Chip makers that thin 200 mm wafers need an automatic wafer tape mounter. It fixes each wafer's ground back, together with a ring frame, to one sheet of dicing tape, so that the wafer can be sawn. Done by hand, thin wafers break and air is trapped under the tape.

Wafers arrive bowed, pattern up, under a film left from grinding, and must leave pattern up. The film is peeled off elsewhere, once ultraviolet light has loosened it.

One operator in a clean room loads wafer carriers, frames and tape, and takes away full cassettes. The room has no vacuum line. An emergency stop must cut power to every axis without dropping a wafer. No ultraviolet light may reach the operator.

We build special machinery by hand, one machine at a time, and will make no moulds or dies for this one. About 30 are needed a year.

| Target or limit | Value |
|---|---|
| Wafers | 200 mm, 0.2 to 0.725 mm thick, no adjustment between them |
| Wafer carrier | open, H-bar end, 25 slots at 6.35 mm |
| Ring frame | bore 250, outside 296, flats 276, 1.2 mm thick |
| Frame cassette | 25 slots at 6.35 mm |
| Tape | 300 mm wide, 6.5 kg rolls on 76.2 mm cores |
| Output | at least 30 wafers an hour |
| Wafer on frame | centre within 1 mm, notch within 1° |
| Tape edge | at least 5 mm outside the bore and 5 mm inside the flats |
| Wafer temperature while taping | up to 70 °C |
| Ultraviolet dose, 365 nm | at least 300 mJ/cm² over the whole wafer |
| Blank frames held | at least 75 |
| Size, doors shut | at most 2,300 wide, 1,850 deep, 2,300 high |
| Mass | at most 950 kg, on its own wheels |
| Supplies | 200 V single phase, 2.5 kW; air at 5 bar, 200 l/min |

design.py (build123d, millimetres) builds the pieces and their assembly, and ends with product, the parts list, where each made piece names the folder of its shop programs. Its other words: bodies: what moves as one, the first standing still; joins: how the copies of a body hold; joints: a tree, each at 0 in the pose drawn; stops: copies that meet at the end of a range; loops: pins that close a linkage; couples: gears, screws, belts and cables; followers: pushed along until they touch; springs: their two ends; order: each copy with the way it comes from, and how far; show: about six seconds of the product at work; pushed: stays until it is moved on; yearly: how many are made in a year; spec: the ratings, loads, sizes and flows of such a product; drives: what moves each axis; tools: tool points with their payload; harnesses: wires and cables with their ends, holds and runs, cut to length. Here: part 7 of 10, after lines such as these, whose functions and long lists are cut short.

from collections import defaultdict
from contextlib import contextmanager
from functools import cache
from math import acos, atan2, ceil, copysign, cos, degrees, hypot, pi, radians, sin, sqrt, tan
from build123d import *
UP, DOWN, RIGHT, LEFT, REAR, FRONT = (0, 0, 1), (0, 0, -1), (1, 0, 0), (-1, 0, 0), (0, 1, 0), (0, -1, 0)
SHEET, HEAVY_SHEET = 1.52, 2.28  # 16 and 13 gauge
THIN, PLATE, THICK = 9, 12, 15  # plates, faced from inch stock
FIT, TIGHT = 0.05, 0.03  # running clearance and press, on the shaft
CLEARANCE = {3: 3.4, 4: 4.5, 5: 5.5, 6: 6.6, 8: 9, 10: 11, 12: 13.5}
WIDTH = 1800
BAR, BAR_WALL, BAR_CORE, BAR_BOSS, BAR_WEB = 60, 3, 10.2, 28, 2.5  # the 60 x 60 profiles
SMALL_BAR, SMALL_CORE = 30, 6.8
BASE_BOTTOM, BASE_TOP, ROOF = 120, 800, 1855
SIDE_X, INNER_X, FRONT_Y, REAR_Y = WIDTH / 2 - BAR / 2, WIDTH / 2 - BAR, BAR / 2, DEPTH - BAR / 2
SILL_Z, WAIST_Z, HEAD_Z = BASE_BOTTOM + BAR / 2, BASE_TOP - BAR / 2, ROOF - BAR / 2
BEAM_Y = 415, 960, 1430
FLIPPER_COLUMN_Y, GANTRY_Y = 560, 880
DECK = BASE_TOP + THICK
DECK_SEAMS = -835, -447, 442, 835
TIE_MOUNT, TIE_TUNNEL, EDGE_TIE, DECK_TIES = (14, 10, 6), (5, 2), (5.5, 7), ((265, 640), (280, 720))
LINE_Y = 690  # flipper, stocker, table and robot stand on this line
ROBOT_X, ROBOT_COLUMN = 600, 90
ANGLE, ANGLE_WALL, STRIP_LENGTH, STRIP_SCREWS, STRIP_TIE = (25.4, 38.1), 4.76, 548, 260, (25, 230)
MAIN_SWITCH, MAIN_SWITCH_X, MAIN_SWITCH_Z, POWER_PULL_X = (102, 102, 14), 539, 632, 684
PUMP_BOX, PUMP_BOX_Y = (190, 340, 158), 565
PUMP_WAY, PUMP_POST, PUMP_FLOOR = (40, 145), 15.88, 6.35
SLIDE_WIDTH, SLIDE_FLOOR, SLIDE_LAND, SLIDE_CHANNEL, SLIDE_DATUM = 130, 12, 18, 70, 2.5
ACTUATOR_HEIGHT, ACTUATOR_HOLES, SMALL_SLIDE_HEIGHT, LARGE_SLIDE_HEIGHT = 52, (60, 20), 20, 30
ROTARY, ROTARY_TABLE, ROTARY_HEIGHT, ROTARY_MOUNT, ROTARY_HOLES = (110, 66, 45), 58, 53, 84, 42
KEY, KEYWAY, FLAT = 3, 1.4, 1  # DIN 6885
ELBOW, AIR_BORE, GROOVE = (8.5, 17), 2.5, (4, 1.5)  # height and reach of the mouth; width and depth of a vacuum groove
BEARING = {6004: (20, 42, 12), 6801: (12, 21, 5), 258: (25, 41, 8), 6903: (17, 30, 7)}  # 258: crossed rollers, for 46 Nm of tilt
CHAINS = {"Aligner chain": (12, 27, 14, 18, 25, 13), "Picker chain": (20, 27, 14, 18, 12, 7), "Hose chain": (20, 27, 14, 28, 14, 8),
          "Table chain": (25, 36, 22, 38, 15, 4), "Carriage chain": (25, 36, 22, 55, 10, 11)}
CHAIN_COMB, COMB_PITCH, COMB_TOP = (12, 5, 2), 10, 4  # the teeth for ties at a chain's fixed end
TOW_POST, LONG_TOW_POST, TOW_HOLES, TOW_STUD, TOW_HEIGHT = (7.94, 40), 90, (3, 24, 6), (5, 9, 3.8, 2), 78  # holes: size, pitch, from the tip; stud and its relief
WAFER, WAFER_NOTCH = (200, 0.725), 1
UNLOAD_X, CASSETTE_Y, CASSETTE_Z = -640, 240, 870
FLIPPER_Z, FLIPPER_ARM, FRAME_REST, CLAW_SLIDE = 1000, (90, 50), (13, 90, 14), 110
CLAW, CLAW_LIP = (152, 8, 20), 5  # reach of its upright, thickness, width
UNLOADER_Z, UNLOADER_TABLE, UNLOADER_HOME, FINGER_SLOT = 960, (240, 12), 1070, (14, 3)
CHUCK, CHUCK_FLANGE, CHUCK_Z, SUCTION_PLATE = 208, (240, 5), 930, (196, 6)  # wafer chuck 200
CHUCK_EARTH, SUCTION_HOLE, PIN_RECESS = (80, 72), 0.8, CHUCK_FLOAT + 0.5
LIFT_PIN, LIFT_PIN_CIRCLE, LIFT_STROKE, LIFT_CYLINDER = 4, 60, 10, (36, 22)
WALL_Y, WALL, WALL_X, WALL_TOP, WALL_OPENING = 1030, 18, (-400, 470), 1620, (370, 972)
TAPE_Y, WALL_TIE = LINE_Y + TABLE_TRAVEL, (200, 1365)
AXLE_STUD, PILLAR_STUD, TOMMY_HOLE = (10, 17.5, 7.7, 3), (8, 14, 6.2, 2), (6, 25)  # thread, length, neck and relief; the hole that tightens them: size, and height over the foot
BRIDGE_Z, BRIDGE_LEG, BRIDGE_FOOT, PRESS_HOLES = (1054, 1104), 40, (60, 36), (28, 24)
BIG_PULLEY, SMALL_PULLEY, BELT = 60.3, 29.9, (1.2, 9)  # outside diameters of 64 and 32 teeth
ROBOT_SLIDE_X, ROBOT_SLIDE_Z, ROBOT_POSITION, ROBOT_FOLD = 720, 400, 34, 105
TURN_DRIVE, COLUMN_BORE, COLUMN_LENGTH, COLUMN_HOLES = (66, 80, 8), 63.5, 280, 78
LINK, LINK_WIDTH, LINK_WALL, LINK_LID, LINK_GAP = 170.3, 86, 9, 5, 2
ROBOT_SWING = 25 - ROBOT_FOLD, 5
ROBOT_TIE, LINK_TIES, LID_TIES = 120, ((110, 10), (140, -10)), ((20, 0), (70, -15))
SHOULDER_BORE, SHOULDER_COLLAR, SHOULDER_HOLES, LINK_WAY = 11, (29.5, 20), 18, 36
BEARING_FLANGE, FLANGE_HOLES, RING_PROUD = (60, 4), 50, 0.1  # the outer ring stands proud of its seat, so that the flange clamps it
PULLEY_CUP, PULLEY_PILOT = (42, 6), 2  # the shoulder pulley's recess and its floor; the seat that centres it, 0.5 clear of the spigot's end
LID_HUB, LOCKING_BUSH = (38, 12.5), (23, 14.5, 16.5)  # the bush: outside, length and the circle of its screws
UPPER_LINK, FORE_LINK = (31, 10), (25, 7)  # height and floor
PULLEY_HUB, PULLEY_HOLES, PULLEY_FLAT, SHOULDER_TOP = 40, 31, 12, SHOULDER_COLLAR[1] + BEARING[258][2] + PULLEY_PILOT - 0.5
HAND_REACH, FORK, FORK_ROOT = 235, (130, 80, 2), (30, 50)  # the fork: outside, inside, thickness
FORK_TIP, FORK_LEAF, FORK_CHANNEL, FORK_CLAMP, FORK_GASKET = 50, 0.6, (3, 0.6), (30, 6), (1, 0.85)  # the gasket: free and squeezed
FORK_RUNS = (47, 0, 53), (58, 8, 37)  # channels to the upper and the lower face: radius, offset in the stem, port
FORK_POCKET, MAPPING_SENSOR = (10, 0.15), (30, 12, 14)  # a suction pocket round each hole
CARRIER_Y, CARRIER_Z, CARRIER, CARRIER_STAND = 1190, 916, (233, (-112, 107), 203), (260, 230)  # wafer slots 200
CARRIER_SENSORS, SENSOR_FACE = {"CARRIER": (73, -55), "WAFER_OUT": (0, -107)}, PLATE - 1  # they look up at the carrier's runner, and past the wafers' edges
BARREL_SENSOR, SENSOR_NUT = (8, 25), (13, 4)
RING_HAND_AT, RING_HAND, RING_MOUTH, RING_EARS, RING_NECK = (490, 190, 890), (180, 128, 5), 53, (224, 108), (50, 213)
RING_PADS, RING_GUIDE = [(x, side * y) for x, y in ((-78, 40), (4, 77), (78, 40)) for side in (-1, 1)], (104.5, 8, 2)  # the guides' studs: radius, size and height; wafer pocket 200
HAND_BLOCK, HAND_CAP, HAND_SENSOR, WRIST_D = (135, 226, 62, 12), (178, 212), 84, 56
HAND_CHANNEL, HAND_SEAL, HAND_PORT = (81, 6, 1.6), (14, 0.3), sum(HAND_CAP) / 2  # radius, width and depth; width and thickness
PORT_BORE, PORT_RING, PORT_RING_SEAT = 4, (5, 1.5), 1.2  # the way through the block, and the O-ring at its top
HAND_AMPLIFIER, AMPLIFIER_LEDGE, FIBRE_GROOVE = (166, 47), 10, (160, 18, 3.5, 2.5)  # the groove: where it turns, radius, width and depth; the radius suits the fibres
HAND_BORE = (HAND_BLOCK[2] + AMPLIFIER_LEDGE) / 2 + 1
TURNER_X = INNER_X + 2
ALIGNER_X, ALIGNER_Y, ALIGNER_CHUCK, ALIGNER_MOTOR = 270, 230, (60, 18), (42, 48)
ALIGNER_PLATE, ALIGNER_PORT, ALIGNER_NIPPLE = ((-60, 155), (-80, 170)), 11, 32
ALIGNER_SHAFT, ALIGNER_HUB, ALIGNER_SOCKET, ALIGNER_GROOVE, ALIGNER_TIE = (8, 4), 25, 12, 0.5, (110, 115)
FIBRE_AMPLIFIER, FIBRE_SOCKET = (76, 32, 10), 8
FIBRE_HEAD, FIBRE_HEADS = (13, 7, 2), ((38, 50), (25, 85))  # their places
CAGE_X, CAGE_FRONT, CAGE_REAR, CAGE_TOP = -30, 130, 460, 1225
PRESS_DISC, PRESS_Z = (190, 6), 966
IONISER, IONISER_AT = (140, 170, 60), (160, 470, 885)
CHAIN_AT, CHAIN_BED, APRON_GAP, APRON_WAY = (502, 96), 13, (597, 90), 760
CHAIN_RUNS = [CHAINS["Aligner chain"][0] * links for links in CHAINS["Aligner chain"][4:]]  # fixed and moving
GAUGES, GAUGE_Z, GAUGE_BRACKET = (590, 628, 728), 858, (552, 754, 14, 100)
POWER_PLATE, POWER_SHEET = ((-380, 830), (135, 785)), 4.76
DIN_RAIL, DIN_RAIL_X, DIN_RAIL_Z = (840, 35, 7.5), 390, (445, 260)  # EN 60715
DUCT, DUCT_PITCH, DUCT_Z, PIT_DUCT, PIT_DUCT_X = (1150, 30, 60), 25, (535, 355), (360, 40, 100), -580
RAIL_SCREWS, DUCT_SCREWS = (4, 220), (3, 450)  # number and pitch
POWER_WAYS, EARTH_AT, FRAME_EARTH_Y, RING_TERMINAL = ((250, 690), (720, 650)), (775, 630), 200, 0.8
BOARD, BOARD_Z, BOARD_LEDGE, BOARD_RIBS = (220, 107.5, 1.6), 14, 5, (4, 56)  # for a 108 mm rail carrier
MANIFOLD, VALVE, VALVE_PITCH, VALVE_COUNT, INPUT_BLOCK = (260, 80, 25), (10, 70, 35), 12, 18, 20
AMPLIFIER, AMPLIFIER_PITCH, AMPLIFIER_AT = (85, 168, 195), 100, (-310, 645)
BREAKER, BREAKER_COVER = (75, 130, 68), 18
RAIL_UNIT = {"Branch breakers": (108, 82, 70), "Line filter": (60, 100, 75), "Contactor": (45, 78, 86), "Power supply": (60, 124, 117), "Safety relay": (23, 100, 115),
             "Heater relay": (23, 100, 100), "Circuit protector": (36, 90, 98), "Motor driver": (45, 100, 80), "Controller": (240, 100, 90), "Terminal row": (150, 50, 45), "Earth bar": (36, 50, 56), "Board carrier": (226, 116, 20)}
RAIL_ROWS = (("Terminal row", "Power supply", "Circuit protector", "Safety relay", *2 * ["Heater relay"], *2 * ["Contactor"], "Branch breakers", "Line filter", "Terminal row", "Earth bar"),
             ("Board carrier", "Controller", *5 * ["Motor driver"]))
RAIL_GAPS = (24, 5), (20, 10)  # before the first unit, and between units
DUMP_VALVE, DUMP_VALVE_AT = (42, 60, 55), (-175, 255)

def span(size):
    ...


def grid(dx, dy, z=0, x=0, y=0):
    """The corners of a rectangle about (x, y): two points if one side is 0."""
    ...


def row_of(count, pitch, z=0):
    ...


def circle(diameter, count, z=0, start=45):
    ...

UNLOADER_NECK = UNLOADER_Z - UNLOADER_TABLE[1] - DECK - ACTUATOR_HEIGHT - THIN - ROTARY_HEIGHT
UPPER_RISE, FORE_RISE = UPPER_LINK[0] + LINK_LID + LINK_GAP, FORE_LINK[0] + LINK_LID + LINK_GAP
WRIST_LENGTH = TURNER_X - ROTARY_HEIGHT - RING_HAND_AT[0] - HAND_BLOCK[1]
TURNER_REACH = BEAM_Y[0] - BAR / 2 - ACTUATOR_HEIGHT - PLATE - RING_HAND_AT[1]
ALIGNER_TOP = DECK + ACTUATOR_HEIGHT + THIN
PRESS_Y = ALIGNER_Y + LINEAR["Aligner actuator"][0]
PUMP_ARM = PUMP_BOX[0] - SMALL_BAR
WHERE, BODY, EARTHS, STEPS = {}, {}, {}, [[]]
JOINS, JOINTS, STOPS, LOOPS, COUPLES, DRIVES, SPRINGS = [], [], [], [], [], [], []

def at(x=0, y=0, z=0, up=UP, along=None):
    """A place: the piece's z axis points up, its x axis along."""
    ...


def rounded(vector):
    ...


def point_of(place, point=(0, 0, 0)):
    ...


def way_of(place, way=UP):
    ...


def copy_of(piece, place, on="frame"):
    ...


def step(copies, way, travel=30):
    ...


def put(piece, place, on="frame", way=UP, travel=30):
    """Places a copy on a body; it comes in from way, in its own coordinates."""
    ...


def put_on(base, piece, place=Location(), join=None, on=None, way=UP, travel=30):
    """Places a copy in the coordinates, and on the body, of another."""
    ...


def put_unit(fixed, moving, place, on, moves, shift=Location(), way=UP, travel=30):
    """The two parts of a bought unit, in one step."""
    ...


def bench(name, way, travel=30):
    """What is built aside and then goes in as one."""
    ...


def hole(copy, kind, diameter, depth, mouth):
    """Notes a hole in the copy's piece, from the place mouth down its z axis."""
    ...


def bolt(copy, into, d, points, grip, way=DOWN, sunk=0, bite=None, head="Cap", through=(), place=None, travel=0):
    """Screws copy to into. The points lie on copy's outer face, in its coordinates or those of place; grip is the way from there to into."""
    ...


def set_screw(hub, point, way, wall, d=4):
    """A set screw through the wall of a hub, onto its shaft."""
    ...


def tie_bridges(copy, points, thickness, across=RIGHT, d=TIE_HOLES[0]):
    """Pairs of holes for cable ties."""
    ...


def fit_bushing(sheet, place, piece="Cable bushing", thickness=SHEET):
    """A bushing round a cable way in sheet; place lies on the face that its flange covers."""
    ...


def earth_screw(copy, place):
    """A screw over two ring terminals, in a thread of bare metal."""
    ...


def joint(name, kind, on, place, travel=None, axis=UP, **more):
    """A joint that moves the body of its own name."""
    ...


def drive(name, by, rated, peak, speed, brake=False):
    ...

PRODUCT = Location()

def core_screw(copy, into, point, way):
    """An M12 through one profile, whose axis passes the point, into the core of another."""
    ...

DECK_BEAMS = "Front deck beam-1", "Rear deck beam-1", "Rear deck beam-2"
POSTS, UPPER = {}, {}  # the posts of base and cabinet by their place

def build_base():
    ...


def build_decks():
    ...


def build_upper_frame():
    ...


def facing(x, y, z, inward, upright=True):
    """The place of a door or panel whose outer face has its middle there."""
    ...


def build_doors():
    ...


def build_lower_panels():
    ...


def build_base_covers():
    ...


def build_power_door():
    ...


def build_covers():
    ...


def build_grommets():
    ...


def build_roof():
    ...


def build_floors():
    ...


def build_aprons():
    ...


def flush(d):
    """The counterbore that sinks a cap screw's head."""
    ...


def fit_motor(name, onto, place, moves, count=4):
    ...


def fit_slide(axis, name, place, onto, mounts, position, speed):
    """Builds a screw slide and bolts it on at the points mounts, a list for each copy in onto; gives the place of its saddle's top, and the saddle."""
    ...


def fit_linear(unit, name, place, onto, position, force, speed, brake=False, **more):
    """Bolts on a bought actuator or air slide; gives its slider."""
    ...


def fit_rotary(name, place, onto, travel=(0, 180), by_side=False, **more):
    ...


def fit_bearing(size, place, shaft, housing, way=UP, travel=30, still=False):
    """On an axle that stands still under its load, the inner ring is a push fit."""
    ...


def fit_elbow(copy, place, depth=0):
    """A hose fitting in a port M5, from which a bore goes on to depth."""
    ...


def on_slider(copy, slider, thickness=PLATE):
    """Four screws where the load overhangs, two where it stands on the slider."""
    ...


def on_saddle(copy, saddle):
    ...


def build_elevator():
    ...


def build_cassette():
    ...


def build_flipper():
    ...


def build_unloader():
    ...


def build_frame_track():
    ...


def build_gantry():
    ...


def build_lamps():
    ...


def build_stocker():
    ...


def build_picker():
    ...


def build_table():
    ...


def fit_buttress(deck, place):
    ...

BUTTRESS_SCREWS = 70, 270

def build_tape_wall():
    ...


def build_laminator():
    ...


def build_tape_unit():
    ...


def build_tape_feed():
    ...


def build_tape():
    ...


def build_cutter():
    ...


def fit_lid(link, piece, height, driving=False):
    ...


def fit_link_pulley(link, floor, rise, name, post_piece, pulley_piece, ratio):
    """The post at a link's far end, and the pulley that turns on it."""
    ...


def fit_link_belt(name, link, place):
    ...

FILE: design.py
def build_robot():
    buttress = fit_buttress("Robot deck-1", at(ROBOT_SLIDE_X, LINE_Y, BASE_TOP, REAR))
    place, end = at(ROBOT_SLIDE_X, LINE_Y, ROBOT_SLIDE_Z, LEFT, UP), BASE_TOP - ROBOT_SLIDE_Z
    top, saddle = fit_slide("Robot", "robot lift", place, [buttress], [[(end - z, 0) for z in BUTTRESS_SCREWS]], ROBOT_POSITION, 150)
    bolt("Robot deck-1", "Robot base-1", 8, grid(0, 100, SLIDE_LAND / 2, end + THICK), THICK, LEFT, 9, 16, place=place)
    axis = Pos(ROBOT_X, LINE_Y, top.position.Z + PLATE)
    with bench("robot carriage", LEFT):
        back, shelf = put("Robot back", top, "robot lift"), put("Robot shelf", axis * Pos(0, 0, -24), "robot lift", LEFT)
        bolt(back, shelf, 6, grid(0, 60), PLATE, UP, flush(6), 10)
    on_saddle(back, saddle)
    with bench("robot column", UP, 400):
        column = put("Robot column", axis * Pos(0, 0, sum(TURN_DRIVE[1:])), "robot turn")
        turn = put_unit("Turn drive case", "Turn drive flange", axis, "robot lift", "robot turn", Pos(0, 0, TURN_DRIVE[1]), DOWN)
        bolt(turn[1], column, 4, circle(COLUMN_HOLES, 3, FIT, 0), TURN_DRIVE[2] - FIT, UP)
        with bench("shoulder", UP, 130):
            shoulder = put_on(column, "Shoulder", Pos(0, 0, COLUMN_LENGTH) * Rot(0, 0, 180 + ROBOT_FOLD))
            reach = fit_motor("Reach motor", shoulder, WHERE[shoulder] * at(up=DOWN), "robot reach", 2)
        bolt(shoulder, column, 4, circle(COLUMN_HOLES, 3, COLUMN_LENGTH + PLATE, 0), PLATE, sunk=flush(4), place=WHERE[column])
    bolt(shelf, turn[0], 5, circle(48, 3, start=0), 24, UP, 12)
    upper = copy_of("Upper link", WHERE[shoulder] * Pos(0, 0, SHOULDER_COLLAR[1] + RING_PROUD), "robot reach")
    with bench("upper link", UP, 50):
        step([upper], UP)
        fit_bearing(258, WHERE[upper] * Pos(0, 0, -RING_PROUD), shoulder, upper, DOWN)
        flange = put_on(upper, "Bearing flange", at(0, 0, -RING_PROUD, DOWN))
        bolt(flange, upper, 3, circle(FLANGE_HOLES, 3, BEARING_FLANGE[1]), BEARING_FLANGE[1] + RING_PROUD, head="Button")
        joint("robot turn", "hinge", "robot lift", axis, (-100, 100))
        joint("robot reach", "hinge", "robot turn", WHERE[upper], ROBOT_SWING, after={"robot lift": 15})
        post, elbow = fit_link_pulley(upper, UPPER_LINK[1], UPPER_RISE, "robot elbow", "Elbow post", "Elbow pulley", -2)
    fixed = put_on(shoulder, "Shoulder pulley", Pos(0, 0, SHOULDER_COLLAR[1] + BEARING[258][2]))
    bolt(fixed, shoulder, 3, circle(SHOULDER_HOLES, 3, PULLEY_CUP[1]), PULLEY_CUP[1] - PULLEY_PILOT + 0.5, bite=8)
    first_belt = fit_link_belt("upper idler", upper, Pos(0, 0, UPPER_LINK[1]))
    lid = fit_lid(upper, "Upper link lid", UPPER_LINK[0], driving=True)
    JOINS.append([put_on(lid, "Locking bush", Pos(0, 0, -LID_HUB[1]), "clamp"), reach[1], "clamp"])
    with bench("fore link", UP):
        fore = put("Fore link", WHERE[upper] * Pos(LINK, 0, UPPER_RISE) * Rot(0, 0, -2 * ROBOT_FOLD), "robot elbow")
        _, wrist = fit_link_pulley(fore, FORE_LINK[1], FORE_RISE, "robot wrist", "Wrist post", "Wrist pulley", 1)
    bolt(fore, elbow, 3, circle(PULLEY_HOLES, 3, FORE_LINK[1]), FORE_LINK[1], sunk=flush(3))
    small = put_on(post, "Post pulley", Pos(0, 0, UPPER_RISE - UPPER_LINK[1]))
    set_screw(small, (SMALL_PULLEY / 2, 0, FORE_LINK[1] + 9), LEFT, (SMALL_PULLEY - BEARING[6801][0]) / 2 + FLAT)
    second_belt = fit_link_belt("fore idler", fore, at(LINK, 0, FORE_LINK[1], UP, LEFT))
    fit_lid(fore, "Fore link lid", FORE_LINK[0])
    holder = put("Fork holder", WHERE[fore] * Pos(LINK, 0, FORE_RISE) * Rot(0, 0, ROBOT_FOLD), "robot wrist")
    bolt(holder, wrist, 3, circle(PULLEY_HOLES, 3, PLATE, 0), PLATE, sunk=flush(3))
    mapper = put_on(holder, "Mapping sensor", at(-22, 0, PLATE / 2, LEFT))
    bolt(mapper, holder, 3, grid(22, 0, MAPPING_SENSOR[2]), MAPPING_SENSOR[2], sunk=flush(3), bite=3.5)
    cover = put_on(holder, "Fork cover", Pos(0, 0, PLATE))
    fork = put_on(cover, "Fork", Pos(0, 0, FORK_LEAF), "glue")
    gasket = put_on(cover, "Fork gasket", Pos(0, 0, FORK[2]))
    clamp = put_on(gasket, "Fork clamp", Pos(0, 0, FORK_GASKET[1]))
    bolt(clamp, holder, 4, grid(0, 36, FORK_CLAMP[1], FORK_ROOT[0] + FORK_CLAMP[0] / 2), FORK_CLAMP[1] + FORK_GASKET[1] + FORK[2], through=[gasket, fork, cover])
    for (_, _, port), along in zip(FORK_RUNS, (REAR, FRONT)):
        fit_elbow(clamp, at(port, 0, FORK_CLAMP[1], UP, along))
    COUPLES.append({"follows": "robot elbow", "drive": "robot reach", "between": [elbow, fixed], "belt": first_belt, "ratio": -2})
    COUPLES.append({"follows": "robot wrist", "drive": "robot elbow", "between": [wrist, small], "belt": second_belt, "ratio": -0.5})
    drive("robot turn", turn, 8, 11, 180)
    drive("robot reach", reach, 3, 9, 120)


def build_carrier_stand():
    pillars = [put("Stand pillar", Pos(*point)) for point in grid(170, 0, DECK, ROBOT_X, CARRIER_Y)]
    stand = put("Carrier stand", Pos(ROBOT_X, CARRIER_Y, CARRIER_Z - PLATE))
    for copy in pillars:
        hole("Robot deck-1", "tapped", PILLAR_STUD[0], THICK, WHERE[copy])
        bolt(stand, copy, 8, [(0, 0, CARRIER_Z - DECK)], PLATE, sunk=flush(8), place=WHERE[copy])
    for x, y in CARRIER_SENSORS.values():
        hole(stand, "tapped", BARREL_SENSOR[0], PLATE + 3, WHERE[stand] * at(x, y, 0, DOWN))
        put_on(stand, "Barrel sensor", Pos(x, y, SENSOR_FACE), way=DOWN)


def build_work():
    """What rests on fork and table is also held by vacuum"""
    put_on("Carrier stand-1", "Wafer carrier", Pos(0, 0, PLATE), "rests")
    put_on("Fork-1", "Wafer", Pos(HAND_REACH, 0, FORK[2] - FORK_LEAF), "rests")
    wafer = put_on("Suction plate-1", "Wafer", Pos(0, 0, SUCTION_PLATE[1]), on="wafer")
    joint("wafer", "slide", "chuck", WHERE[wafer], (0, LIFT_STROKE - PIN_RECESS), loose=True)  # the lift pins raise it
    put_on("Frame table-1", "Film frame", Pos(0, 0, THICK), "rests", travel=50)


def build_turner():
    x, y, z = RING_HAND_AT
    slider = fit_linear("Lift actuator", "turner lift", at(SIDE_X, BEAM_Y[0] - BAR / 2, z + 245, FRONT, DOWN), UPPER[SIDE_X, BEAM_Y[0]], 245, 200, 200, True)
    with bench("turner arm", LEFT, 80):
        foot, arm = put_on(slider, "Turner foot"), put("Turner arm", at(TURNER_X, y, z, RIGHT), "turner lift", LEFT)
        bolt(foot, arm, 5, grid(0, 36, PLATE / 2, TURNER_REACH + PLATE), PLATE, LEFT, flush(5), place=WHERE[arm])
    on_slider(foot, slider)
    table = fit_rotary("turner", at(TURNER_X, y, z, LEFT, FRONT), arm, after={"turner lift": -120})
    wrist = put_on(table, "Wrist")
    bolt(wrist, table, 5, grid(0, ROTARY_HOLES, WRIST_LENGTH), WRIST_LENGTH, sunk=WRIST_LENGTH - 23, bite=6)
    block = put("Hand block", Pos(x, y, z), "turner", LEFT)
    bolt(block, wrist, 5, grid(0, 36, 8, HAND_BLOCK[1] - PLATE), PLATE, RIGHT, flush(5))
    port, cross = WHERE[block] * Pos(HAND_PORT, 0, -RING_HAND[2] / 2), HAND_BLOCK[3] / 2
    for y, way in ((-HAND_BLOCK[2] / 2, FRONT), (HAND_BLOCK[2] / 2 + AMPLIFIER_LEDGE, REAR)):  # a hose to each end of the cross bore
        inlet = at(HAND_PORT, y, -RING_HAND[2] / 2 - cross, way)
        fit_elbow(block, inlet)
        hole(block, "clear", PORT_BORE, HAND_BORE, WHERE[block] * inlet)
    hole(block, "clear", PORT_BORE, cross, port)
    hole(block, "counterbore", PORT_RING[0] + 2 * PORT_RING[1], PORT_RING_SEAT, port)
    put("Port ring", port * Pos(0, 0, -PORT_RING_SEAT / 2), "turner")
    with bench("ring hand", UP):
        hand = put_on(block, "Ring hand", Pos(0, 0, -RING_HAND[2] / 2))
        put_on(hand, "Hand seal", join="glue", way=DOWN)
    cap = put_on(hand, "Hand cap", Pos(0, 0, RING_HAND[2]))
    bolt(cap, block, 3, grid(20, 32, 6, HAND_PORT), 6 + RING_HAND[2], through=[hand])
    for point in RING_PADS:
        hole(hand, "clear", 2, RING_HAND[2], WHERE[hand] * Pos(Vector(point).normalized() * HAND_CHANNEL[0]) * Pos(0, 0, RING_HAND[2]))
        put_on(hand, "Float pad", Pos(*point, RING_HAND[2] - 2), "glue")
    put_on(hand, "Fibre head", Pos(HAND_SENSOR, 0, RING_HAND[2] - FIBRE_HEAD[2]), "glue")
    for along in (RIGHT, LEFT):
        for up, lift in ((UP, 0), (DOWN, RING_GUIDE[2])):
            put_on(hand, "Wafer guide", at(0, 0, RING_HAND[2] + lift, up, along), "glue", way=up)
    amplifier = put_on(block, "Fibre amplifier", at(*HAND_AMPLIFIER, RING_HAND[2] / 2 + FIBRE_AMPLIFIER[2], DOWN), way=DOWN)
    bolt(amplifier, block, 3, grid(40, 0, y=12), FIBRE_AMPLIFIER[2], UP)


def build_aligner():
    slider = fit_linear("Aligner actuator", "aligner", at(ALIGNER_X, PRESS_Y, DECK, UP, FRONT), "Main deck-1", PRESS_Y - ALIGNER_Y, 120, 200)
    with bench("aligner plate", UP):
        stage = put("Aligner plate", Pos(ALIGNER_X, ALIGNER_Y, ALIGNER_TOP - THIN), "aligner")
        tow = put("Chain bracket", Pos(0, CHAIN_AT[1] + CHAIN_RUNS[1] + 5, ALIGNER_TOP - THIN - HEAVY_SHEET), "aligner", DOWN)
        bolt(tow, stage, 4, grid(0, 18, 0, ALIGNER_X + ALIGNER_PLATE[0][1] - 15), HEAVY_SHEET, UP, head="Button", bite=5)
    on_slider(stage, slider, THIN)
    unit = put_unit("Aligner motor case", "Aligner motor shaft", WHERE[stage] * Pos(0, 0, THIN), "aligner", "aligner spindle")
    bolt(unit[0], stage, 4, grid(46, 46, 5)[::3], 5)
    chuck = put_on(unit[1], "Aligner chuck", Pos(0, 0, ALIGNER_MOTOR[1] + 3))
    set_screw(chuck, (ALIGNER_HUB / 2, 0, ALIGNER_SOCKET / 2), LEFT, (ALIGNER_HUB - ALIGNER_SHAFT[0]) / 2)
    joint("aligner spindle", "hinge", "aligner", WHERE[chuck])
    drive("aligner spindle", unit, 0.3, 0.4, 360)
    bracket = put_on(stage, "Amplifier bracket", at(180, 72, THIN, UP, REAR))
    bolt(bracket, stage, 4, grid(0, 10, ANGLE_WALL, 16, 38), ANGLE_WALL)
    amplifiers = [put_on(bracket, "Fibre amplifier", at(ANGLE_WALL + x, -12, 24, RIGHT, FRONT)) for x in (0, FIBRE_AMPLIFIER[2])]
    bolt(amplifiers[1], bracket, 3, grid(40, 0, 10, y=12), 20, sunk=5, through=amplifiers[:1], bite=4)
    for spot in FIBRE_HEADS:
        put_on(stage, "Fibre head", Pos(*spot, THIN), "glue")
    edge = ALIGNER_Y - WAFER[0] / 2
    stand = put("Sensor stand", Pos(ALIGNER_X, edge - 30, DECK))
    bolt("Main deck-1", stand, 8, [(ALIGNER_X, edge - 30, 0)], THICK, UP)
    bolt(put_on(stand, "Edge sensor", Pos(0, 30, 96)), stand, 4, grid(16, 0, 70, y=-30), 70, sunk=62)


def build_cage():
    bolt(put("Ioniser", Pos(*IONISER_AT[:2], DECK)), "Main deck-1", 5, grid(0, IONISER[2] + 22, 3), 3)
    rail_z = CAGE_TOP - SMALL_BAR / 2
    posts = [put("Cage post", Pos(CAGE_X, y, DECK)) for y in (CAGE_FRONT, CAGE_REAR)]
    rail = put("Cage rail", at(CAGE_X, CAGE_FRONT - SMALL_BAR / 2, rail_z, REAR), way=FRONT)
    for post in posts:
        bolt("Main deck-1", post, 8, [(0, 0, -THICK)], THICK, UP, bite=15, place=WHERE[post])
        bolt(rail, post, 8, [(0, 0, CAGE_TOP - DECK)], SMALL_BAR, sunk=9, place=WHERE[post])
    beam = put("Cage beam", at(CAGE_X + SMALL_BAR / 2, BEAM_Y[0], rail_z, RIGHT), way=REAR)
    bolt(rail, beam, 8, [(0, 0, -SMALL_BAR)], SMALL_BAR, UP, 9, place=WHERE[beam])
    bolt(UPPER[SIDE_X, BEAM_Y[0]], beam, 8, [(WIDTH / 2, BEAM_Y[0], rail_z)], BAR, LEFT, 9, 18, place=PRODUCT)
    hanger = put("Press hanger", at(ALIGNER_X, BEAM_Y[0] - SMALL_BAR / 2, 0, FRONT))
    bolt(beam, hanger, 8, grid(34, 0, -SMALL_BAR, y=rail_z), SMALL_BAR, UP, 9, 9, place=WHERE[hanger])
    slider = fit_linear("Large air slide", "wafer press", WHERE[hanger] * at(0, PRESS_Z + 80, PLATE, UP, FRONT), hanger, 0, 150, 30, True)
    with bench("wafer press", FRONT):
        disc = put("Press disc", Pos(ALIGNER_X, PRESS_Y, PRESS_Z), "wafer press")
        arm = put_on(disc, "Press arm", at(0, 0, PRESS_DISC[1], RIGHT), way=REAR)
        bolt(disc, arm, 3, grid(28, 0), PRESS_DISC[1], UP, flush(3))
    bolt(arm, slider, 5, grid(*PRESS_HOLES, PLATE)[::3], PLATE, sunk=flush(5), place=WHERE[slider])


TIE_MOUNTS = {"unloader": ("Rotary cylinder case-1", at(UNLOAD_X + 20, LINE_Y + 46, DECK + ACTUATOR_HEIGHT + THIN + ROTARY[2], UP, REAR)),
              "unloader neck": ("Unloader neck-1", at(UNLOAD_X, LINE_Y - ROTARY_TABLE / 2, UNLOADER_Z - UNLOADER_TABLE[1] - UNLOADER_NECK / 2, FRONT, UP)),
              "gantry column": ("Gantry column-1", at(-SIDE_X, GANTRY_Y - BAR / 2, FLIPPER_Z + 100, FRONT)),
              "flipper": ("Flipper arm-1", at(UNLOAD_X - CLAW[0] + 12, LINE_Y - FLIPPER_ARM[0] / 2, FLIPPER_Z, FRONT, (1, 0, 1))),
              "turner loop": ("Control door post-1", at(SIDE_X, BAR, 1000, REAR)),
              "door loop": ("Control door post-1", at(INNER_X, FRONT_Y, 930, LEFT)),
              "turner back": ("Rotary cylinder case-3", at(TURNER_X - ROTARY[2] / 2, RING_HAND_AT[1] + ROTARY[0] / 2, RING_HAND_AT[2] + 24, REAR)),
              "turner face": ("Rotary cylinder case-3", at(TURNER_X - ROTARY[2], RING_HAND_AT[1] + 45, RING_HAND_AT[2] + 24, LEFT)),
              "wrist": ("Wrist-1", Pos(755, *RING_HAND_AT[1:]) * Rot(30, 0, 0) * Pos(0, 0, WRIST_D / 2))}

def build_tie_points():
    """Lines that flex are tied at both ends of their loop"""
    for copy, place in TIE_MOUNTS.values():
        hole(copy, "tapped", 4, 7, WHERE[put("Tie mount", place, BODY[copy], travel=8)])
    for spot, across in zip(DECK_TIES, (RIGHT, REAR)):
        tie_bridges("Main deck-1", [(*spot, THICK)], THICK, across)
    tie_bridges("Upper link-1", [(*LINK_TIES[0], UPPER_LINK[1])], UPPER_LINK[1])
    tie_bridges("Upper link-1", [(*LINK_TIES[1], UPPER_LINK[1])], UPPER_LINK[1], REAR)
    tie_bridges("Fore link lid-1", [(*spot, LINK_LID) for spot in LID_TIES], LINK_LID, REAR)
    tie_bridges("Chain bracket-1", [(CHAIN_AT[0], 5, HEAVY_SHEET)], HEAVY_SHEET)
    tie_bridges("Aligner plate-1", [(*ALIGNER_TIE, THIN)], THIN, REAR)
    hole("Robot base-1", "clear", EDGE_TIE[0], SLIDE_LAND, WHERE["Robot base-1"] * Pos(ROBOT_TIE, EDGE_TIE[1] - SLIDE_WIDTH / 2, SLIDE_LAND))
    tie_bridges("Tape wall-1", [(*WALL_TIE, WALL)], WALL, d=EDGE_TIE[0])


def build_gauges():
    left, right, y, _ = GAUGE_BRACKET
    bracket = put("Gauge bracket", Pos(0, y, BASE_TOP))
    bolt(bracket, "Front rail-1", 5, [(x, FRONT_Y - y, SHEET) for x in (left + 10, right - 70)], SHEET, bite=6, head="Button")
    for x in GAUGES:
        gauge = put("Vacuum gauge", facing(x, y, GAUGE_Z, REAR), way=DOWN, travel=45)
        JOINS.append([gauge, bracket, "snap"])


def build_power():
    board = put("Power plate", at(0, BEAM_Y[0] - BAR / 2, 0, FRONT))
    earth_screw(board, WHERE[board] * Pos(*EARTH_AT, POWER_SHEET))
    earth_screw("Right rail-1", at(INNER_X, FRAME_EARTH_Y, WAIST_Z, LEFT))
    for beam, z in (("Front floor beam-1", SILL_Z), (DECK_BEAMS[0], WAIST_Z)):
        bolt(board, beam, 6, [(x, z, POWER_SHEET) for x in (-340, 790)], POWER_SHEET)

    def mount(piece, x, z, holes, grip, sunk=0, pattern=grid):
        copy = put_on(board, piece, Pos(x, z, POWER_SHEET))
        bolt(copy, board, 4, pattern(*holes, grip), grip, sunk=sunk, bite=max(4, 6 - grip), head="Cap" if sunk else "Button")
        return copy

    for z in DUCT_Z:
        mount("Wiring duct", sum(POWER_PLATE[0]) / 2, z, DUCT_SCREWS, 2, pattern=row_of)
    for k in range(5):
        mount("Servo amplifier", AMPLIFIER_AT[0] + k * AMPLIFIER_PITCH + 60 * (k > 2), AMPLIFIER_AT[1], (0, AMPLIFIER[1] - 12), 4)
    manifold = mount("Valve manifold", -180, 445, (240, 0), 25, 13)
    hole(manifold, "tapped", 5, 5.5, WHERE[put_on(manifold, "Vacuum switch", Pos(VALVE_PITCH * (VALVE_COUNT - 1) / 2, 25, MANIFOLD[2] + VALVE[2]))])
    mount("Filter regulator", -300, 270, (62, 0), 3)
    mount("Dump valve", *DUMP_VALVE_AT, (58, 0), 3)
    for z, row, (start, gap) in zip(DIN_RAIL_Z, RAIL_ROWS, RAIL_GAPS):
        rail, x = mount("Din rail", DIN_RAIL_X, z, RAIL_SCREWS, 1, pattern=row_of), start - DIN_RAIL[0] / 2
        for piece in row:
            put_on(rail, piece, Pos(x + RAIL_UNIT[piece][0] / 2, 0, DIN_RAIL[2]), "snap")
            x += RAIL_UNIT[piece][0] + gap
    put_on("Board carrier-1", "Interface board", Pos(0, 0, BOARD_Z), "snap")
    for x, z in POWER_WAYS:
        fit_bushing(board, WHERE[board] * Pos(x, z, POWER_SHEET), "Plate bushing", POWER_SHEET)
    bolt(put("Pit duct", Pos(PIT_DUCT_X, BEAM_Y[0], BASE_BOTTOM + BAR)), "Front floor beam-1", 4, grid(PIT_DUCT[0] - 100, 0, 2), 2, head="Button", travel=PIT_DUCT[2] + 10)
    breaker, _ = put_unit("Main breaker", "Breaker shaft", WHERE[board] * Pos(MAIN_SWITCH_X, MAIN_SWITCH_Z, POWER_SHEET), "frame", "breaker shaft", travel=5)
    bolt(breaker, board, 4, grid(0, 110, BREAKER[2]), BREAKER[2], sunk=57, bite=4)
    joint("breaker shaft", "hinge", "frame", WHERE[breaker])


def build_pump_shelf():
    width, length, _ = PUMP_BOX
    arms = [put("Shelf arm", at(-WIDTH / 2, PUMP_BOX_Y + y, WAIST_Z, LEFT, UP)) for y in span(200)]
    bar = put("Shelf bar", at((SMALL_BAR - WIDTH) / 2 - width, PUMP_BOX_Y - length / 2, WAIST_Z, REAR, UP), way=FRONT)
    for arm in arms:
        core_screw("Left rail-1", arm, point_of(WHERE[arm], (0, 0, -BAR / 2)), LEFT)
        bolt(bar, arm, 8, [(SMALL_BAR / 2, 0, width)], SMALL_BAR, sunk=9, place=WHERE[arm])
    for place in (at(up=DOWN), Pos(0, 0, length)):
        put_on(bar, "Shelf cap", place, "press")


def build_pump_box():
    width, length, height = PUMP_BOX
    x, outer = -(WIDTH + width + 4) / 2, -WIDTH / 2 - width
    with bench("pump floor", UP):
        floor = put("Pump floor", Pos(x, PUMP_BOX_Y, BASE_TOP))
        posts = [put_on(floor, "Pump box post", Pos(outer + SHEET + PUMP_POST / 2 - x, y, PUMP_FLOOR)) for y in span(length - 40)]
        for post in posts:
            bolt(floor, post, 5, [(0, 0, -PUMP_FLOOR)], PUMP_FLOOR, UP, 3.5, 7, "Button", place=WHERE[post])
    for arm in ("Shelf arm-1", "Shelf arm-2"):
        bolt(arm, floor, 6, [(-BAR / 2, 0, PUMP_ARM / 2)], BAR, RIGHT, 36, 6)
    bolt(put_on(floor, "Vacuum pump", Pos(10, 0, PUMP_FLOOR)), floor, 5, grid(104, 150, 6)[::3], 6, bite=5)
    box = put("Pump box", WHERE[floor] * at(0, 0, PUMP_FLOOR + height, DOWN), way=DOWN, travel=height)
    for post in posts:
        for z in (12, height - 20):
            mouth = WHERE[put_on(post, "Thumb screw", at(-PUMP_POST / 2 - SHEET, 0, z, LEFT))]
            hole(box, "clear", CLEARANCE[4], SHEET, mouth)
            hole(post, "tapped", 4, PUMP_POST, mouth * Pos(0, 0, -SHEET))


for build in (build_base, build_power, build_pump_shelf, build_decks, build_elevator, build_table, build_tape_wall, build_tape_unit, build_laminator, build_cutter, build_tape_feed,
              build_robot, build_carrier_stand, build_aprons, build_gauges,
              build_upper_frame, build_gantry, build_unloader, build_flipper, build_lamps, build_stocker, build_picker, build_aligner, build_turner, build_tie_points, build_frame_track, build_cage,
              build_tape, build_cassette, build_work, build_floors, build_power_door, build_lower_panels, build_roof, build_doors, build_covers, build_base_covers, build_grommets, build_pump_box):
    build()

# ---------------------------------------------------------------- Wiring and hoses

HARNESSES = []
SERVO_CABLE = {"kind": "yellow 4x0.5 + 4x0.14 screened robot cable", "d": 6.5, "amps": 1}
BRAKE_CABLE = {"kind": "yellow 4x0.5 + 2x0.25 + 4x0.14 screened robot cable", "d": 7, "amps": 1}
BRAKED_AXES = 1, 2, 6, 9, 10, 14
MOTOR_CABLE = {"kind": "4x0.34 + 5x0.08 robot cable", "d": 5, "amps": 2}
SIGNAL_CABLE = {"kind": "6x0.14 screened cable", "d": 4.5, "amps": 0.2}
PLUG_LENGTH = {"ferrule": 5, "ring": 11, "JST": 2.8, "IDC": 4.5, "pluggable": 10, "Micro-Fit": 8, "Mini-Fit": 11, "RJ45": 22, "M8": 30}
PLATE_BACK = BEAM_Y[0] - BAR / 2
PLATE_FACE = PLATE_BACK - POWER_SHEET
DUCT_X = sum(POWER_PLATE[0]) / 2
BEAM_BACK = BEAM_Y[0] + BAR / 2
LOW, HIGH = WAIST_Z - BAR / 2 - 9, BASE_TOP - 8  # lines under a deck beam, and under a deck
BOARD_PLUGS = {"J1": (196.5, 303), "J3": (202, 257), **{f"J{k + 4}": (4.5 + 12.5 * k, 304) for k in range(8)}, "J12": (109.5, 304), "J13": (127, 304),
               **{f"J{k}": (x, 217) for k, x in enumerate((36, 64, 77, 90, 131, 148, 159), 15)}}
SENSOR_CORES = "brown", "black", "blue"
INPUT_RISE, BASE_PITCH = (MANIFOLD[1] + INPUT_BLOCK) / 2, 145


def rounded_way(corners, radius):
    """Points along a line whose corners are rounded, and its length."""
    points, length = [], sum((b - a).length for a, b in zip(corners, corners[1:]))
    for k, (a, b, c) in enumerate(zip(corners, corners[1:], corners[2:])):
        u, v = (b - a).normalized(), (c - b).normalized()
        half = radians(u.get_angle(v)) / 2
        if half > 0.02:
            reach = min(radius * tan(half), (b - a).length / (2 if k else 1), (c - b).length / (2 if k + 3 < len(corners) else 1))
            length -= 2 * reach * (1 - half / tan(half))
            points += [b - u * reach, b + (v - u).normalized() * reach * tan(half / 2), b + v * reach]
    apart = [p for p, before in zip(points, corners[:1] + points) if min((p - before).length, (p - corners[-1]).length) > 3]
    return [[round(value, 1) for value in p] for p in apart], round(length + 0.6)


def copies_in(entry):
    return [copy for inner in entry["steps"] for copy in copies_in(inner)] if "group" in entry else entry.get("put", [])


MAIN_STEP = {copy: (k, f"@{entry['group']}" if "group" in entry else copy) for k, entry in enumerate(STEPS[0]) for copy in copies_in(entry)}


class Harness:
    """A run leads from end or hold to end or hold, round the corners between them; a number after one is the free length of a loop."""

    def __init__(self, name, radius, rise=4, after="@wafer press"):
        self.ends, self.holds, self.runs, self.wires, self.cables = {}, {}, [], [], []
        HARNESSES.append({"name": name, "after": after, **vars(self)})
        self.radius, self.rise, self.after, self.spots, self.pins = radius, rise, after, {}, defaultdict(list)

    def when(self, copy):
        """What lies on a later piece is fitted when that piece is in."""
        return {"after": MAIN_STEP[copy][1]} if MAIN_STEP[copy] > MAIN_STEP[self.after] else {}

    def end(self, name, copy, by, point, out, **more):
        self.ends[name] = {"on": copy, "by": by, "at": point, "out": out, **self.when(copy), **more}
        self.spots[name] = Vector(point) + Vector(out) * PLUG_LENGTH.get(by.split()[0], 0), Vector(out)
        return name

    def lead(self, copy, point, out):
        return self.end(copy, copy, "lead", point, out)

    def open_end(self, name, point, out):
        self.ends[name], self.spots[name] = {"by": "open", "at": point, "out": out}, (Vector(point), Vector(out))
        return name

    def jacket_end(self, name, point, along):
        self.ends[name], self.spots[name] = {"by": "strip", "at": point, "along": along}, (Vector(point), Vector(along))
        return name

    def earth(self, copy, out, layer=0):
        post, place = EARTHS[copy]
        name = self.end(f"{copy} earth", post, "ring M4", point_of(place, (0, 0, layer * RING_TERMINAL)), out, row=way_of(place))
        self.spots[name] = self.spots[name][0] + Vector(way_of(place)) * 2, Vector(out)  # the wire lies in the barrel, over the ring
        return name

    def motor(self, copy, point, out):
        braked = any(entry["brake"] for entry in DRIVES if copy in entry["by"])
        return self.end(copy, copy, f"Micro-Fit 2x{4 + braked}", point, out, keyed="by label")

    def ports(self, copy, point, out, row=UP, name="air"):
        return self.end(f"{copy} {name}", copy, "fitting", point, out, row=row, pitch=10)

    def elbow(self, number):
        copy = f"Elbow fitting-{number}"
        return self.end(copy, copy, "fitting", point_of(WHERE[copy], (ELBOW[1], 0, ELBOW[0])), way_of(WHERE[copy], RIGHT))

    def valve(self, number, rise=0):
        return self.end(f"valve {number}", "Valve manifold-1", "fitting", station(number, rise), FRONT, row=UP, pitch=10)

    def socket(self, number):
        return self.end(f"input {number}", "Valve manifold-1", "JST XH 3", station(number, INPUT_RISE), FRONT, row=RIGHT, keyed="by label")

    def sensed(self, *numbers):
        """Valves that work cylinders, each with the input socket above it."""
        return [end for number in numbers for end in (self.valve(number), self.socket(number))]

    def plug(self, reference, **more):
        self.ends[reference] = {"board": "Interface board-1", "ref": reference, "keyed": "by label", **more}
        x, z = BOARD_PLUGS[reference]
        self.spots[reference] = Vector(x, PLATE_FACE - (45 if reference in ("J1", "J3") else 33), z), Vector(FRONT)
        return reference

    def terminals(self, copy, side, shift=0, back=32, name=None):
        """Ferrules in the top or the underside of a unit on the power plate, as near to a slot of the duct as they can be."""
        width, height, _ = RAIL_UNIT.get(copy.rpartition("-")[0], (AMPLIFIER[0], AMPLIFIER[1] - 28, 0))
        x, _, z = WHERE[copy].position
        x += max(8 - width / 2, min(width / 2 - 8, duct_slot(x + shift) - x))
        return self.end(name or f"{copy} {'top' if side == UP else 'under'}", copy, "ferrule", (round(x, 1), PLATE_FACE - back, round(z + side[2] * height / 2)), side, row=RIGHT, pitch=4)

    def fork(self, point, along, **more):
        name = f"h{len(self.holds) + 1}"
        self.holds[name], self.spots[name] = {"at": point, "along": along, **more}, (Vector(point), Vector(along).normalized())
        return name

    def tie(self, copy, point, along):
        return self.fork(point, along, tie=copy, **self.when(copy))

    def mount(self, copy, point, along):
        """A tie on an adhesive base."""
        return self.fork(point, along, by="tape", on=copy, **self.when(copy))

    def saddle(self, name, rise=0, aside=0):
        copy = f"Tie mount-{list(TIE_MOUNTS).index(name) + 1}"
        return self.tie(copy, point_of(WHERE[copy], (aside, 0, TIE_MOUNT[2] + (rise or self.rise))), way_of(WHERE[copy], REAR))

    def bases_between(self, *pair):
        """More adhesive bases where a straight run between two on one piece is long."""
        first, last = (self.holds.get(name, {}) if isinstance(name, str) else {} for name in pair)
        if "on" not in first or first["on"] != last.get("on"):
            return []
        way = Vector(last["at"]) - Vector(first["at"])
        count = ceil(way.length / BASE_PITCH) * (way.cross(Vector(first["along"])).length < 1)
        return [self.mount(first["on"], tuple(round(value, 1) for value in way * k / count + first["at"]), first["along"]) for k in range(1, count)]

    def beam(self, row, x, rise=0):
        return self.mount(DECK_BEAMS[row], (x, BEAM_Y[row] + 20, WAIST_Z - BAR / 2 - (rise or self.rise)), REAR)

    def deck(self, x, y, along=REAR, side=DOWN, rise=0):
        z = BASE_TOP - (rise or self.rise) if side == DOWN else DECK + (rise or self.rise)
        return self.mount("Left deck-1" if x < DECK_SEAMS[1] else "Main deck-1" if x < DECK_SEAMS[2] else "Robot deck-1", (x, y, z), along)

    def lead_in(self, name, toward):
        """Where a run leaves an end or a hold, and its first corner if it doesn't go straight on."""
        point, along = self.spots[name]
        way = toward - point
        along = along * (-1 if (name in self.holds or "along" in self.ends[name]) and way.dot(along) < 0 else 1)
        return [point] + [point + along * min(self.radius, way.length / 3)] * (way.get_angle(along) > 3)

    def run(self, *way, duct=None, **more):
        way = [item for pair in zip(way, way[1:]) for item in (pair[0], *([] if duct else self.bases_between(*pair)))] + [way[-1]]
        stops, via = [k for k, item in enumerate(way) if isinstance(item, str)], []
        for i, j in zip(stops, stops[1:]):
            between = way[i + 1:j]
            if not between or not isinstance(between[0], int):
                corners = [self.spots[way[i]][0], *map(Vector, between), self.spots[way[j]][0]]
                points, length = rounded_way(self.lead_in(way[i], corners[1]) + corners[1:-1] + self.lead_in(way[j], corners[-2])[::-1], self.radius)
                between = length, *points
            via += [way[i], *between]
        bundled = self.rise > 4 and way[0] in self.holds and way[-1] in self.holds
        self.runs.append({"via": [*via, way[-1]], **(more or ({"in": duct} if duct else {"cover": "ties"} if bundled else {}))})
        return way[-1]

    def chain(self, way, copy, tow, offset=0, aside=0):
        """Runs the way to an energy chain, and through it; gives the hold at its moving end."""
        pitch, _, height, radius, fixed, moving = CHAINS[copy.rpartition("-")[0]]
        inward, post, beside = way_of(WHERE[copy], LEFT), (WHERE[copy].inverse() * WHERE[tow]).position.Z, height + 2 * radius + 1 - self.rise
        if "post" in tow:
            beside = post + copysign(TOW_POST[0] / 2 + self.rise, beside - post)
        first = self.run(*way, self.tie(copy, point_of(WHERE[copy], (fixed * pitch + CHAIN_COMB[0] / 2, offset, COMB_TOP + self.rise)), inward))
        last = self.tie(tow, point_of(WHERE[copy], (moving * pitch + 10, offset + aside, beside)), inward)
        return self.run(first, round((fixed + moving) * pitch + CHAIN_COMB[0] / 2 + 10 + pi * radius), last, chain=True)

    def duct(self, row, ends, side, back=32):
        """Gathers ends in a wiring duct; gives the way on, as far as its left or right mouth."""
        y, z, slots, trunk = PLATE_FACE - back, DUCT_Z[row], defaultdict(list), []
        by_hand = {"dressed": True} if self.wires else {}
        for name in ends:
            start = self.spots[name][0]
            x, depth = duct_slot(start.X), PLATE_FACE - 45 if name in BOARD_PLUGS else min(start.Y, PLATE_FACE - 14)
            way = [(start.X, PLATE_FACE - 60, start.Z)] * (name in BOARD_PLUGS) + [(x, depth, z + copysign(30, start.Z - z))] * (depth != start.Y)
            slots[x].append([name, *way, (x, depth, z)])
        for x in sorted(slots, reverse=side < 0):
            if trunk or slots[x][1:]:
                fork = self.fork((x + (self.radius + 8) * side, y, z), RIGHT)
                for way in filter(None, [trunk, *slots[x]]):
                    self.run(*way, fork, **(by_hand if way[1:] else {"duct": f"Wiring duct-{row + 1}"}))
                trunk = [fork]
            else:
                trunk = slots[x][0]
        return [*trunk, (DUCT_X + side * (DUCT[0] / 2 + 5), y, z)]

    def gather(self, valves, z):
        """Hoses from valves to the manifold's left end; gives the way on."""
        ways, corner = [[name, self.spots[name][0] + Vector(FRONT) * 22] for name in valves], (-320, PLATE_FACE - 80, z)
        if len(ways) == 1:
            return [*ways[0], corner]
        fork = self.fork(corner, LEFT)
        return [self.run(*way, fork) for way in ways][:1]

    def riser(self, valves, z, x):
        """From valves round the power plate's left edge at the height z, and up its back at x to the front deck beam."""
        edge, behind = POWER_PLATE[0][0] - 20, PLATE_BACK + self.rise
        return self.run(*self.gather(valves, z), (edge, PLATE_FACE - 80, z), (edge, PLATE_BACK + 23, z), (x, PLATE_BACK + 23, z),
                        self.mount("Power plate-1", (x, behind, 620), UP), (x, behind, LOW), self.beam(0, x))

    def pin(self, end, net):
        if "." in end:
            return end
        self.pins[end] += [net] * (net not in self.pins[end])
        return f"{end}.{self.pins[end].index(net) + 1}"

    def wire(self, net, size, amps, *ends):
        """From end to end in turn."""
        self.wires += [[net, self.pin(a, net), self.pin(b, net), size, amps] for a, b in zip(ends, ends[1:])]

    def cable(self, kind, start, end):
        self.cables.append({**kind, "from": start, "to": end})

    def cores(self, start, end, nets, colours, area=0.14, d=3.5, amps=0.1, jacket="black"):
        cores = [[net, str(pin), str(pin), colour, amps] for pin, (net, colour) in enumerate(zip(nets, colours), 1)]
        self.cable({"kind": f"{jacket} {len(nets)}x{area} robot cable", "d": d, "cores": cores}, start, end)

    def sensor(self, plug, end, net, jacket="black"):
        self.cores(plug, end, ("+24V", net, "GND"), SENSOR_CORES, jacket=jacket)

    def stripped(self, kind, start, jacket, end, cores):
        """A cable as far as its jacket's end, and its cores from there; each core is net, colour, size and amps."""
        first = len(self.pins[jacket])
        self.pins[jacket] += cores
        self.cable({**kind, "cores": [[net, str(pin), str(first + pin), colour, amps] for pin, (net, colour, _, amps) in enumerate(cores, 1)]}, start, jacket)
        for pin, (net, colour, size, amps) in enumerate(cores, 1):
            self.wire(net, f"{size} {colour} flex", amps, f"{jacket}.{first + pin}", f"{end}.{pin}")

    def inputs(self, name, shift, back):
        return self.terminals("Controller-1", UP, shift, back, name)

    def watch(self, start, end, net):
        """A sensor's thin lead to the controller or the input block."""
        cores = [[name, self.pin(start, name).rpartition(".")[2], str(pin), colour, 0.03] for pin, (name, colour) in enumerate(zip(("+24V_IO", net, "GND"), SENSOR_CORES), 1)]
        self.cable({"kind": "black 3x0.08 robot cable", "d": 2.7, "cores": cores}, start, end)

    def flat_lead(self, copy):
        return self.lead(copy, point_of(WHERE[copy], (22, 0, 2.5)), way_of(WHERE[copy], RIGHT))

    def mains(self, start, end, live, neutral, amps, area=0.75, d=5.7):
        self.cores(start, end, (live, neutral, "PE"), ("brown", "blue", "green-yellow"), area, d, amps)

    def hoses(self, start, end, count=2, colour="black", size="4x2.5"):
        for _ in range(count):
            self.cable({"kind": f"{colour} PU hose {size}", "d": int(size[0])}, start, end)

    def cylinder(self, number, way, copy, point, out, row=UP, beside=None, colour="black", valve=None):
        """Two hoses to a cylinder's ports, and beside them the lead of its reed switches; the way starts at the last hold."""
        shift = 15 * Vector(beside or row)
        self.hoses(valve or f"valve {number}", self.run(*way, self.ports(copy, point, out, row)), colour=colour)
        lead = self.run(*way[:-1], shift + way[-1], self.lead(copy, rounded(shift + point), out))
        self.cores(f"input {number}", lead, (f"HOME{number}", f"AWAY{number}", "GND"), SENSOR_CORES, 0.08, 2.7, 0.02)


def station(number, rise):
    return point_of(WHERE["Valve manifold-1"], (VALVE_PITCH * (number - (VALVE_COUNT + 1) / 2), rise, MANIFOLD[2] + VALVE[2]))


def duct_slot(x):
    return DUCT_X + DUCT_PITCH * round((x - DUCT_X) / DUCT_PITCH)
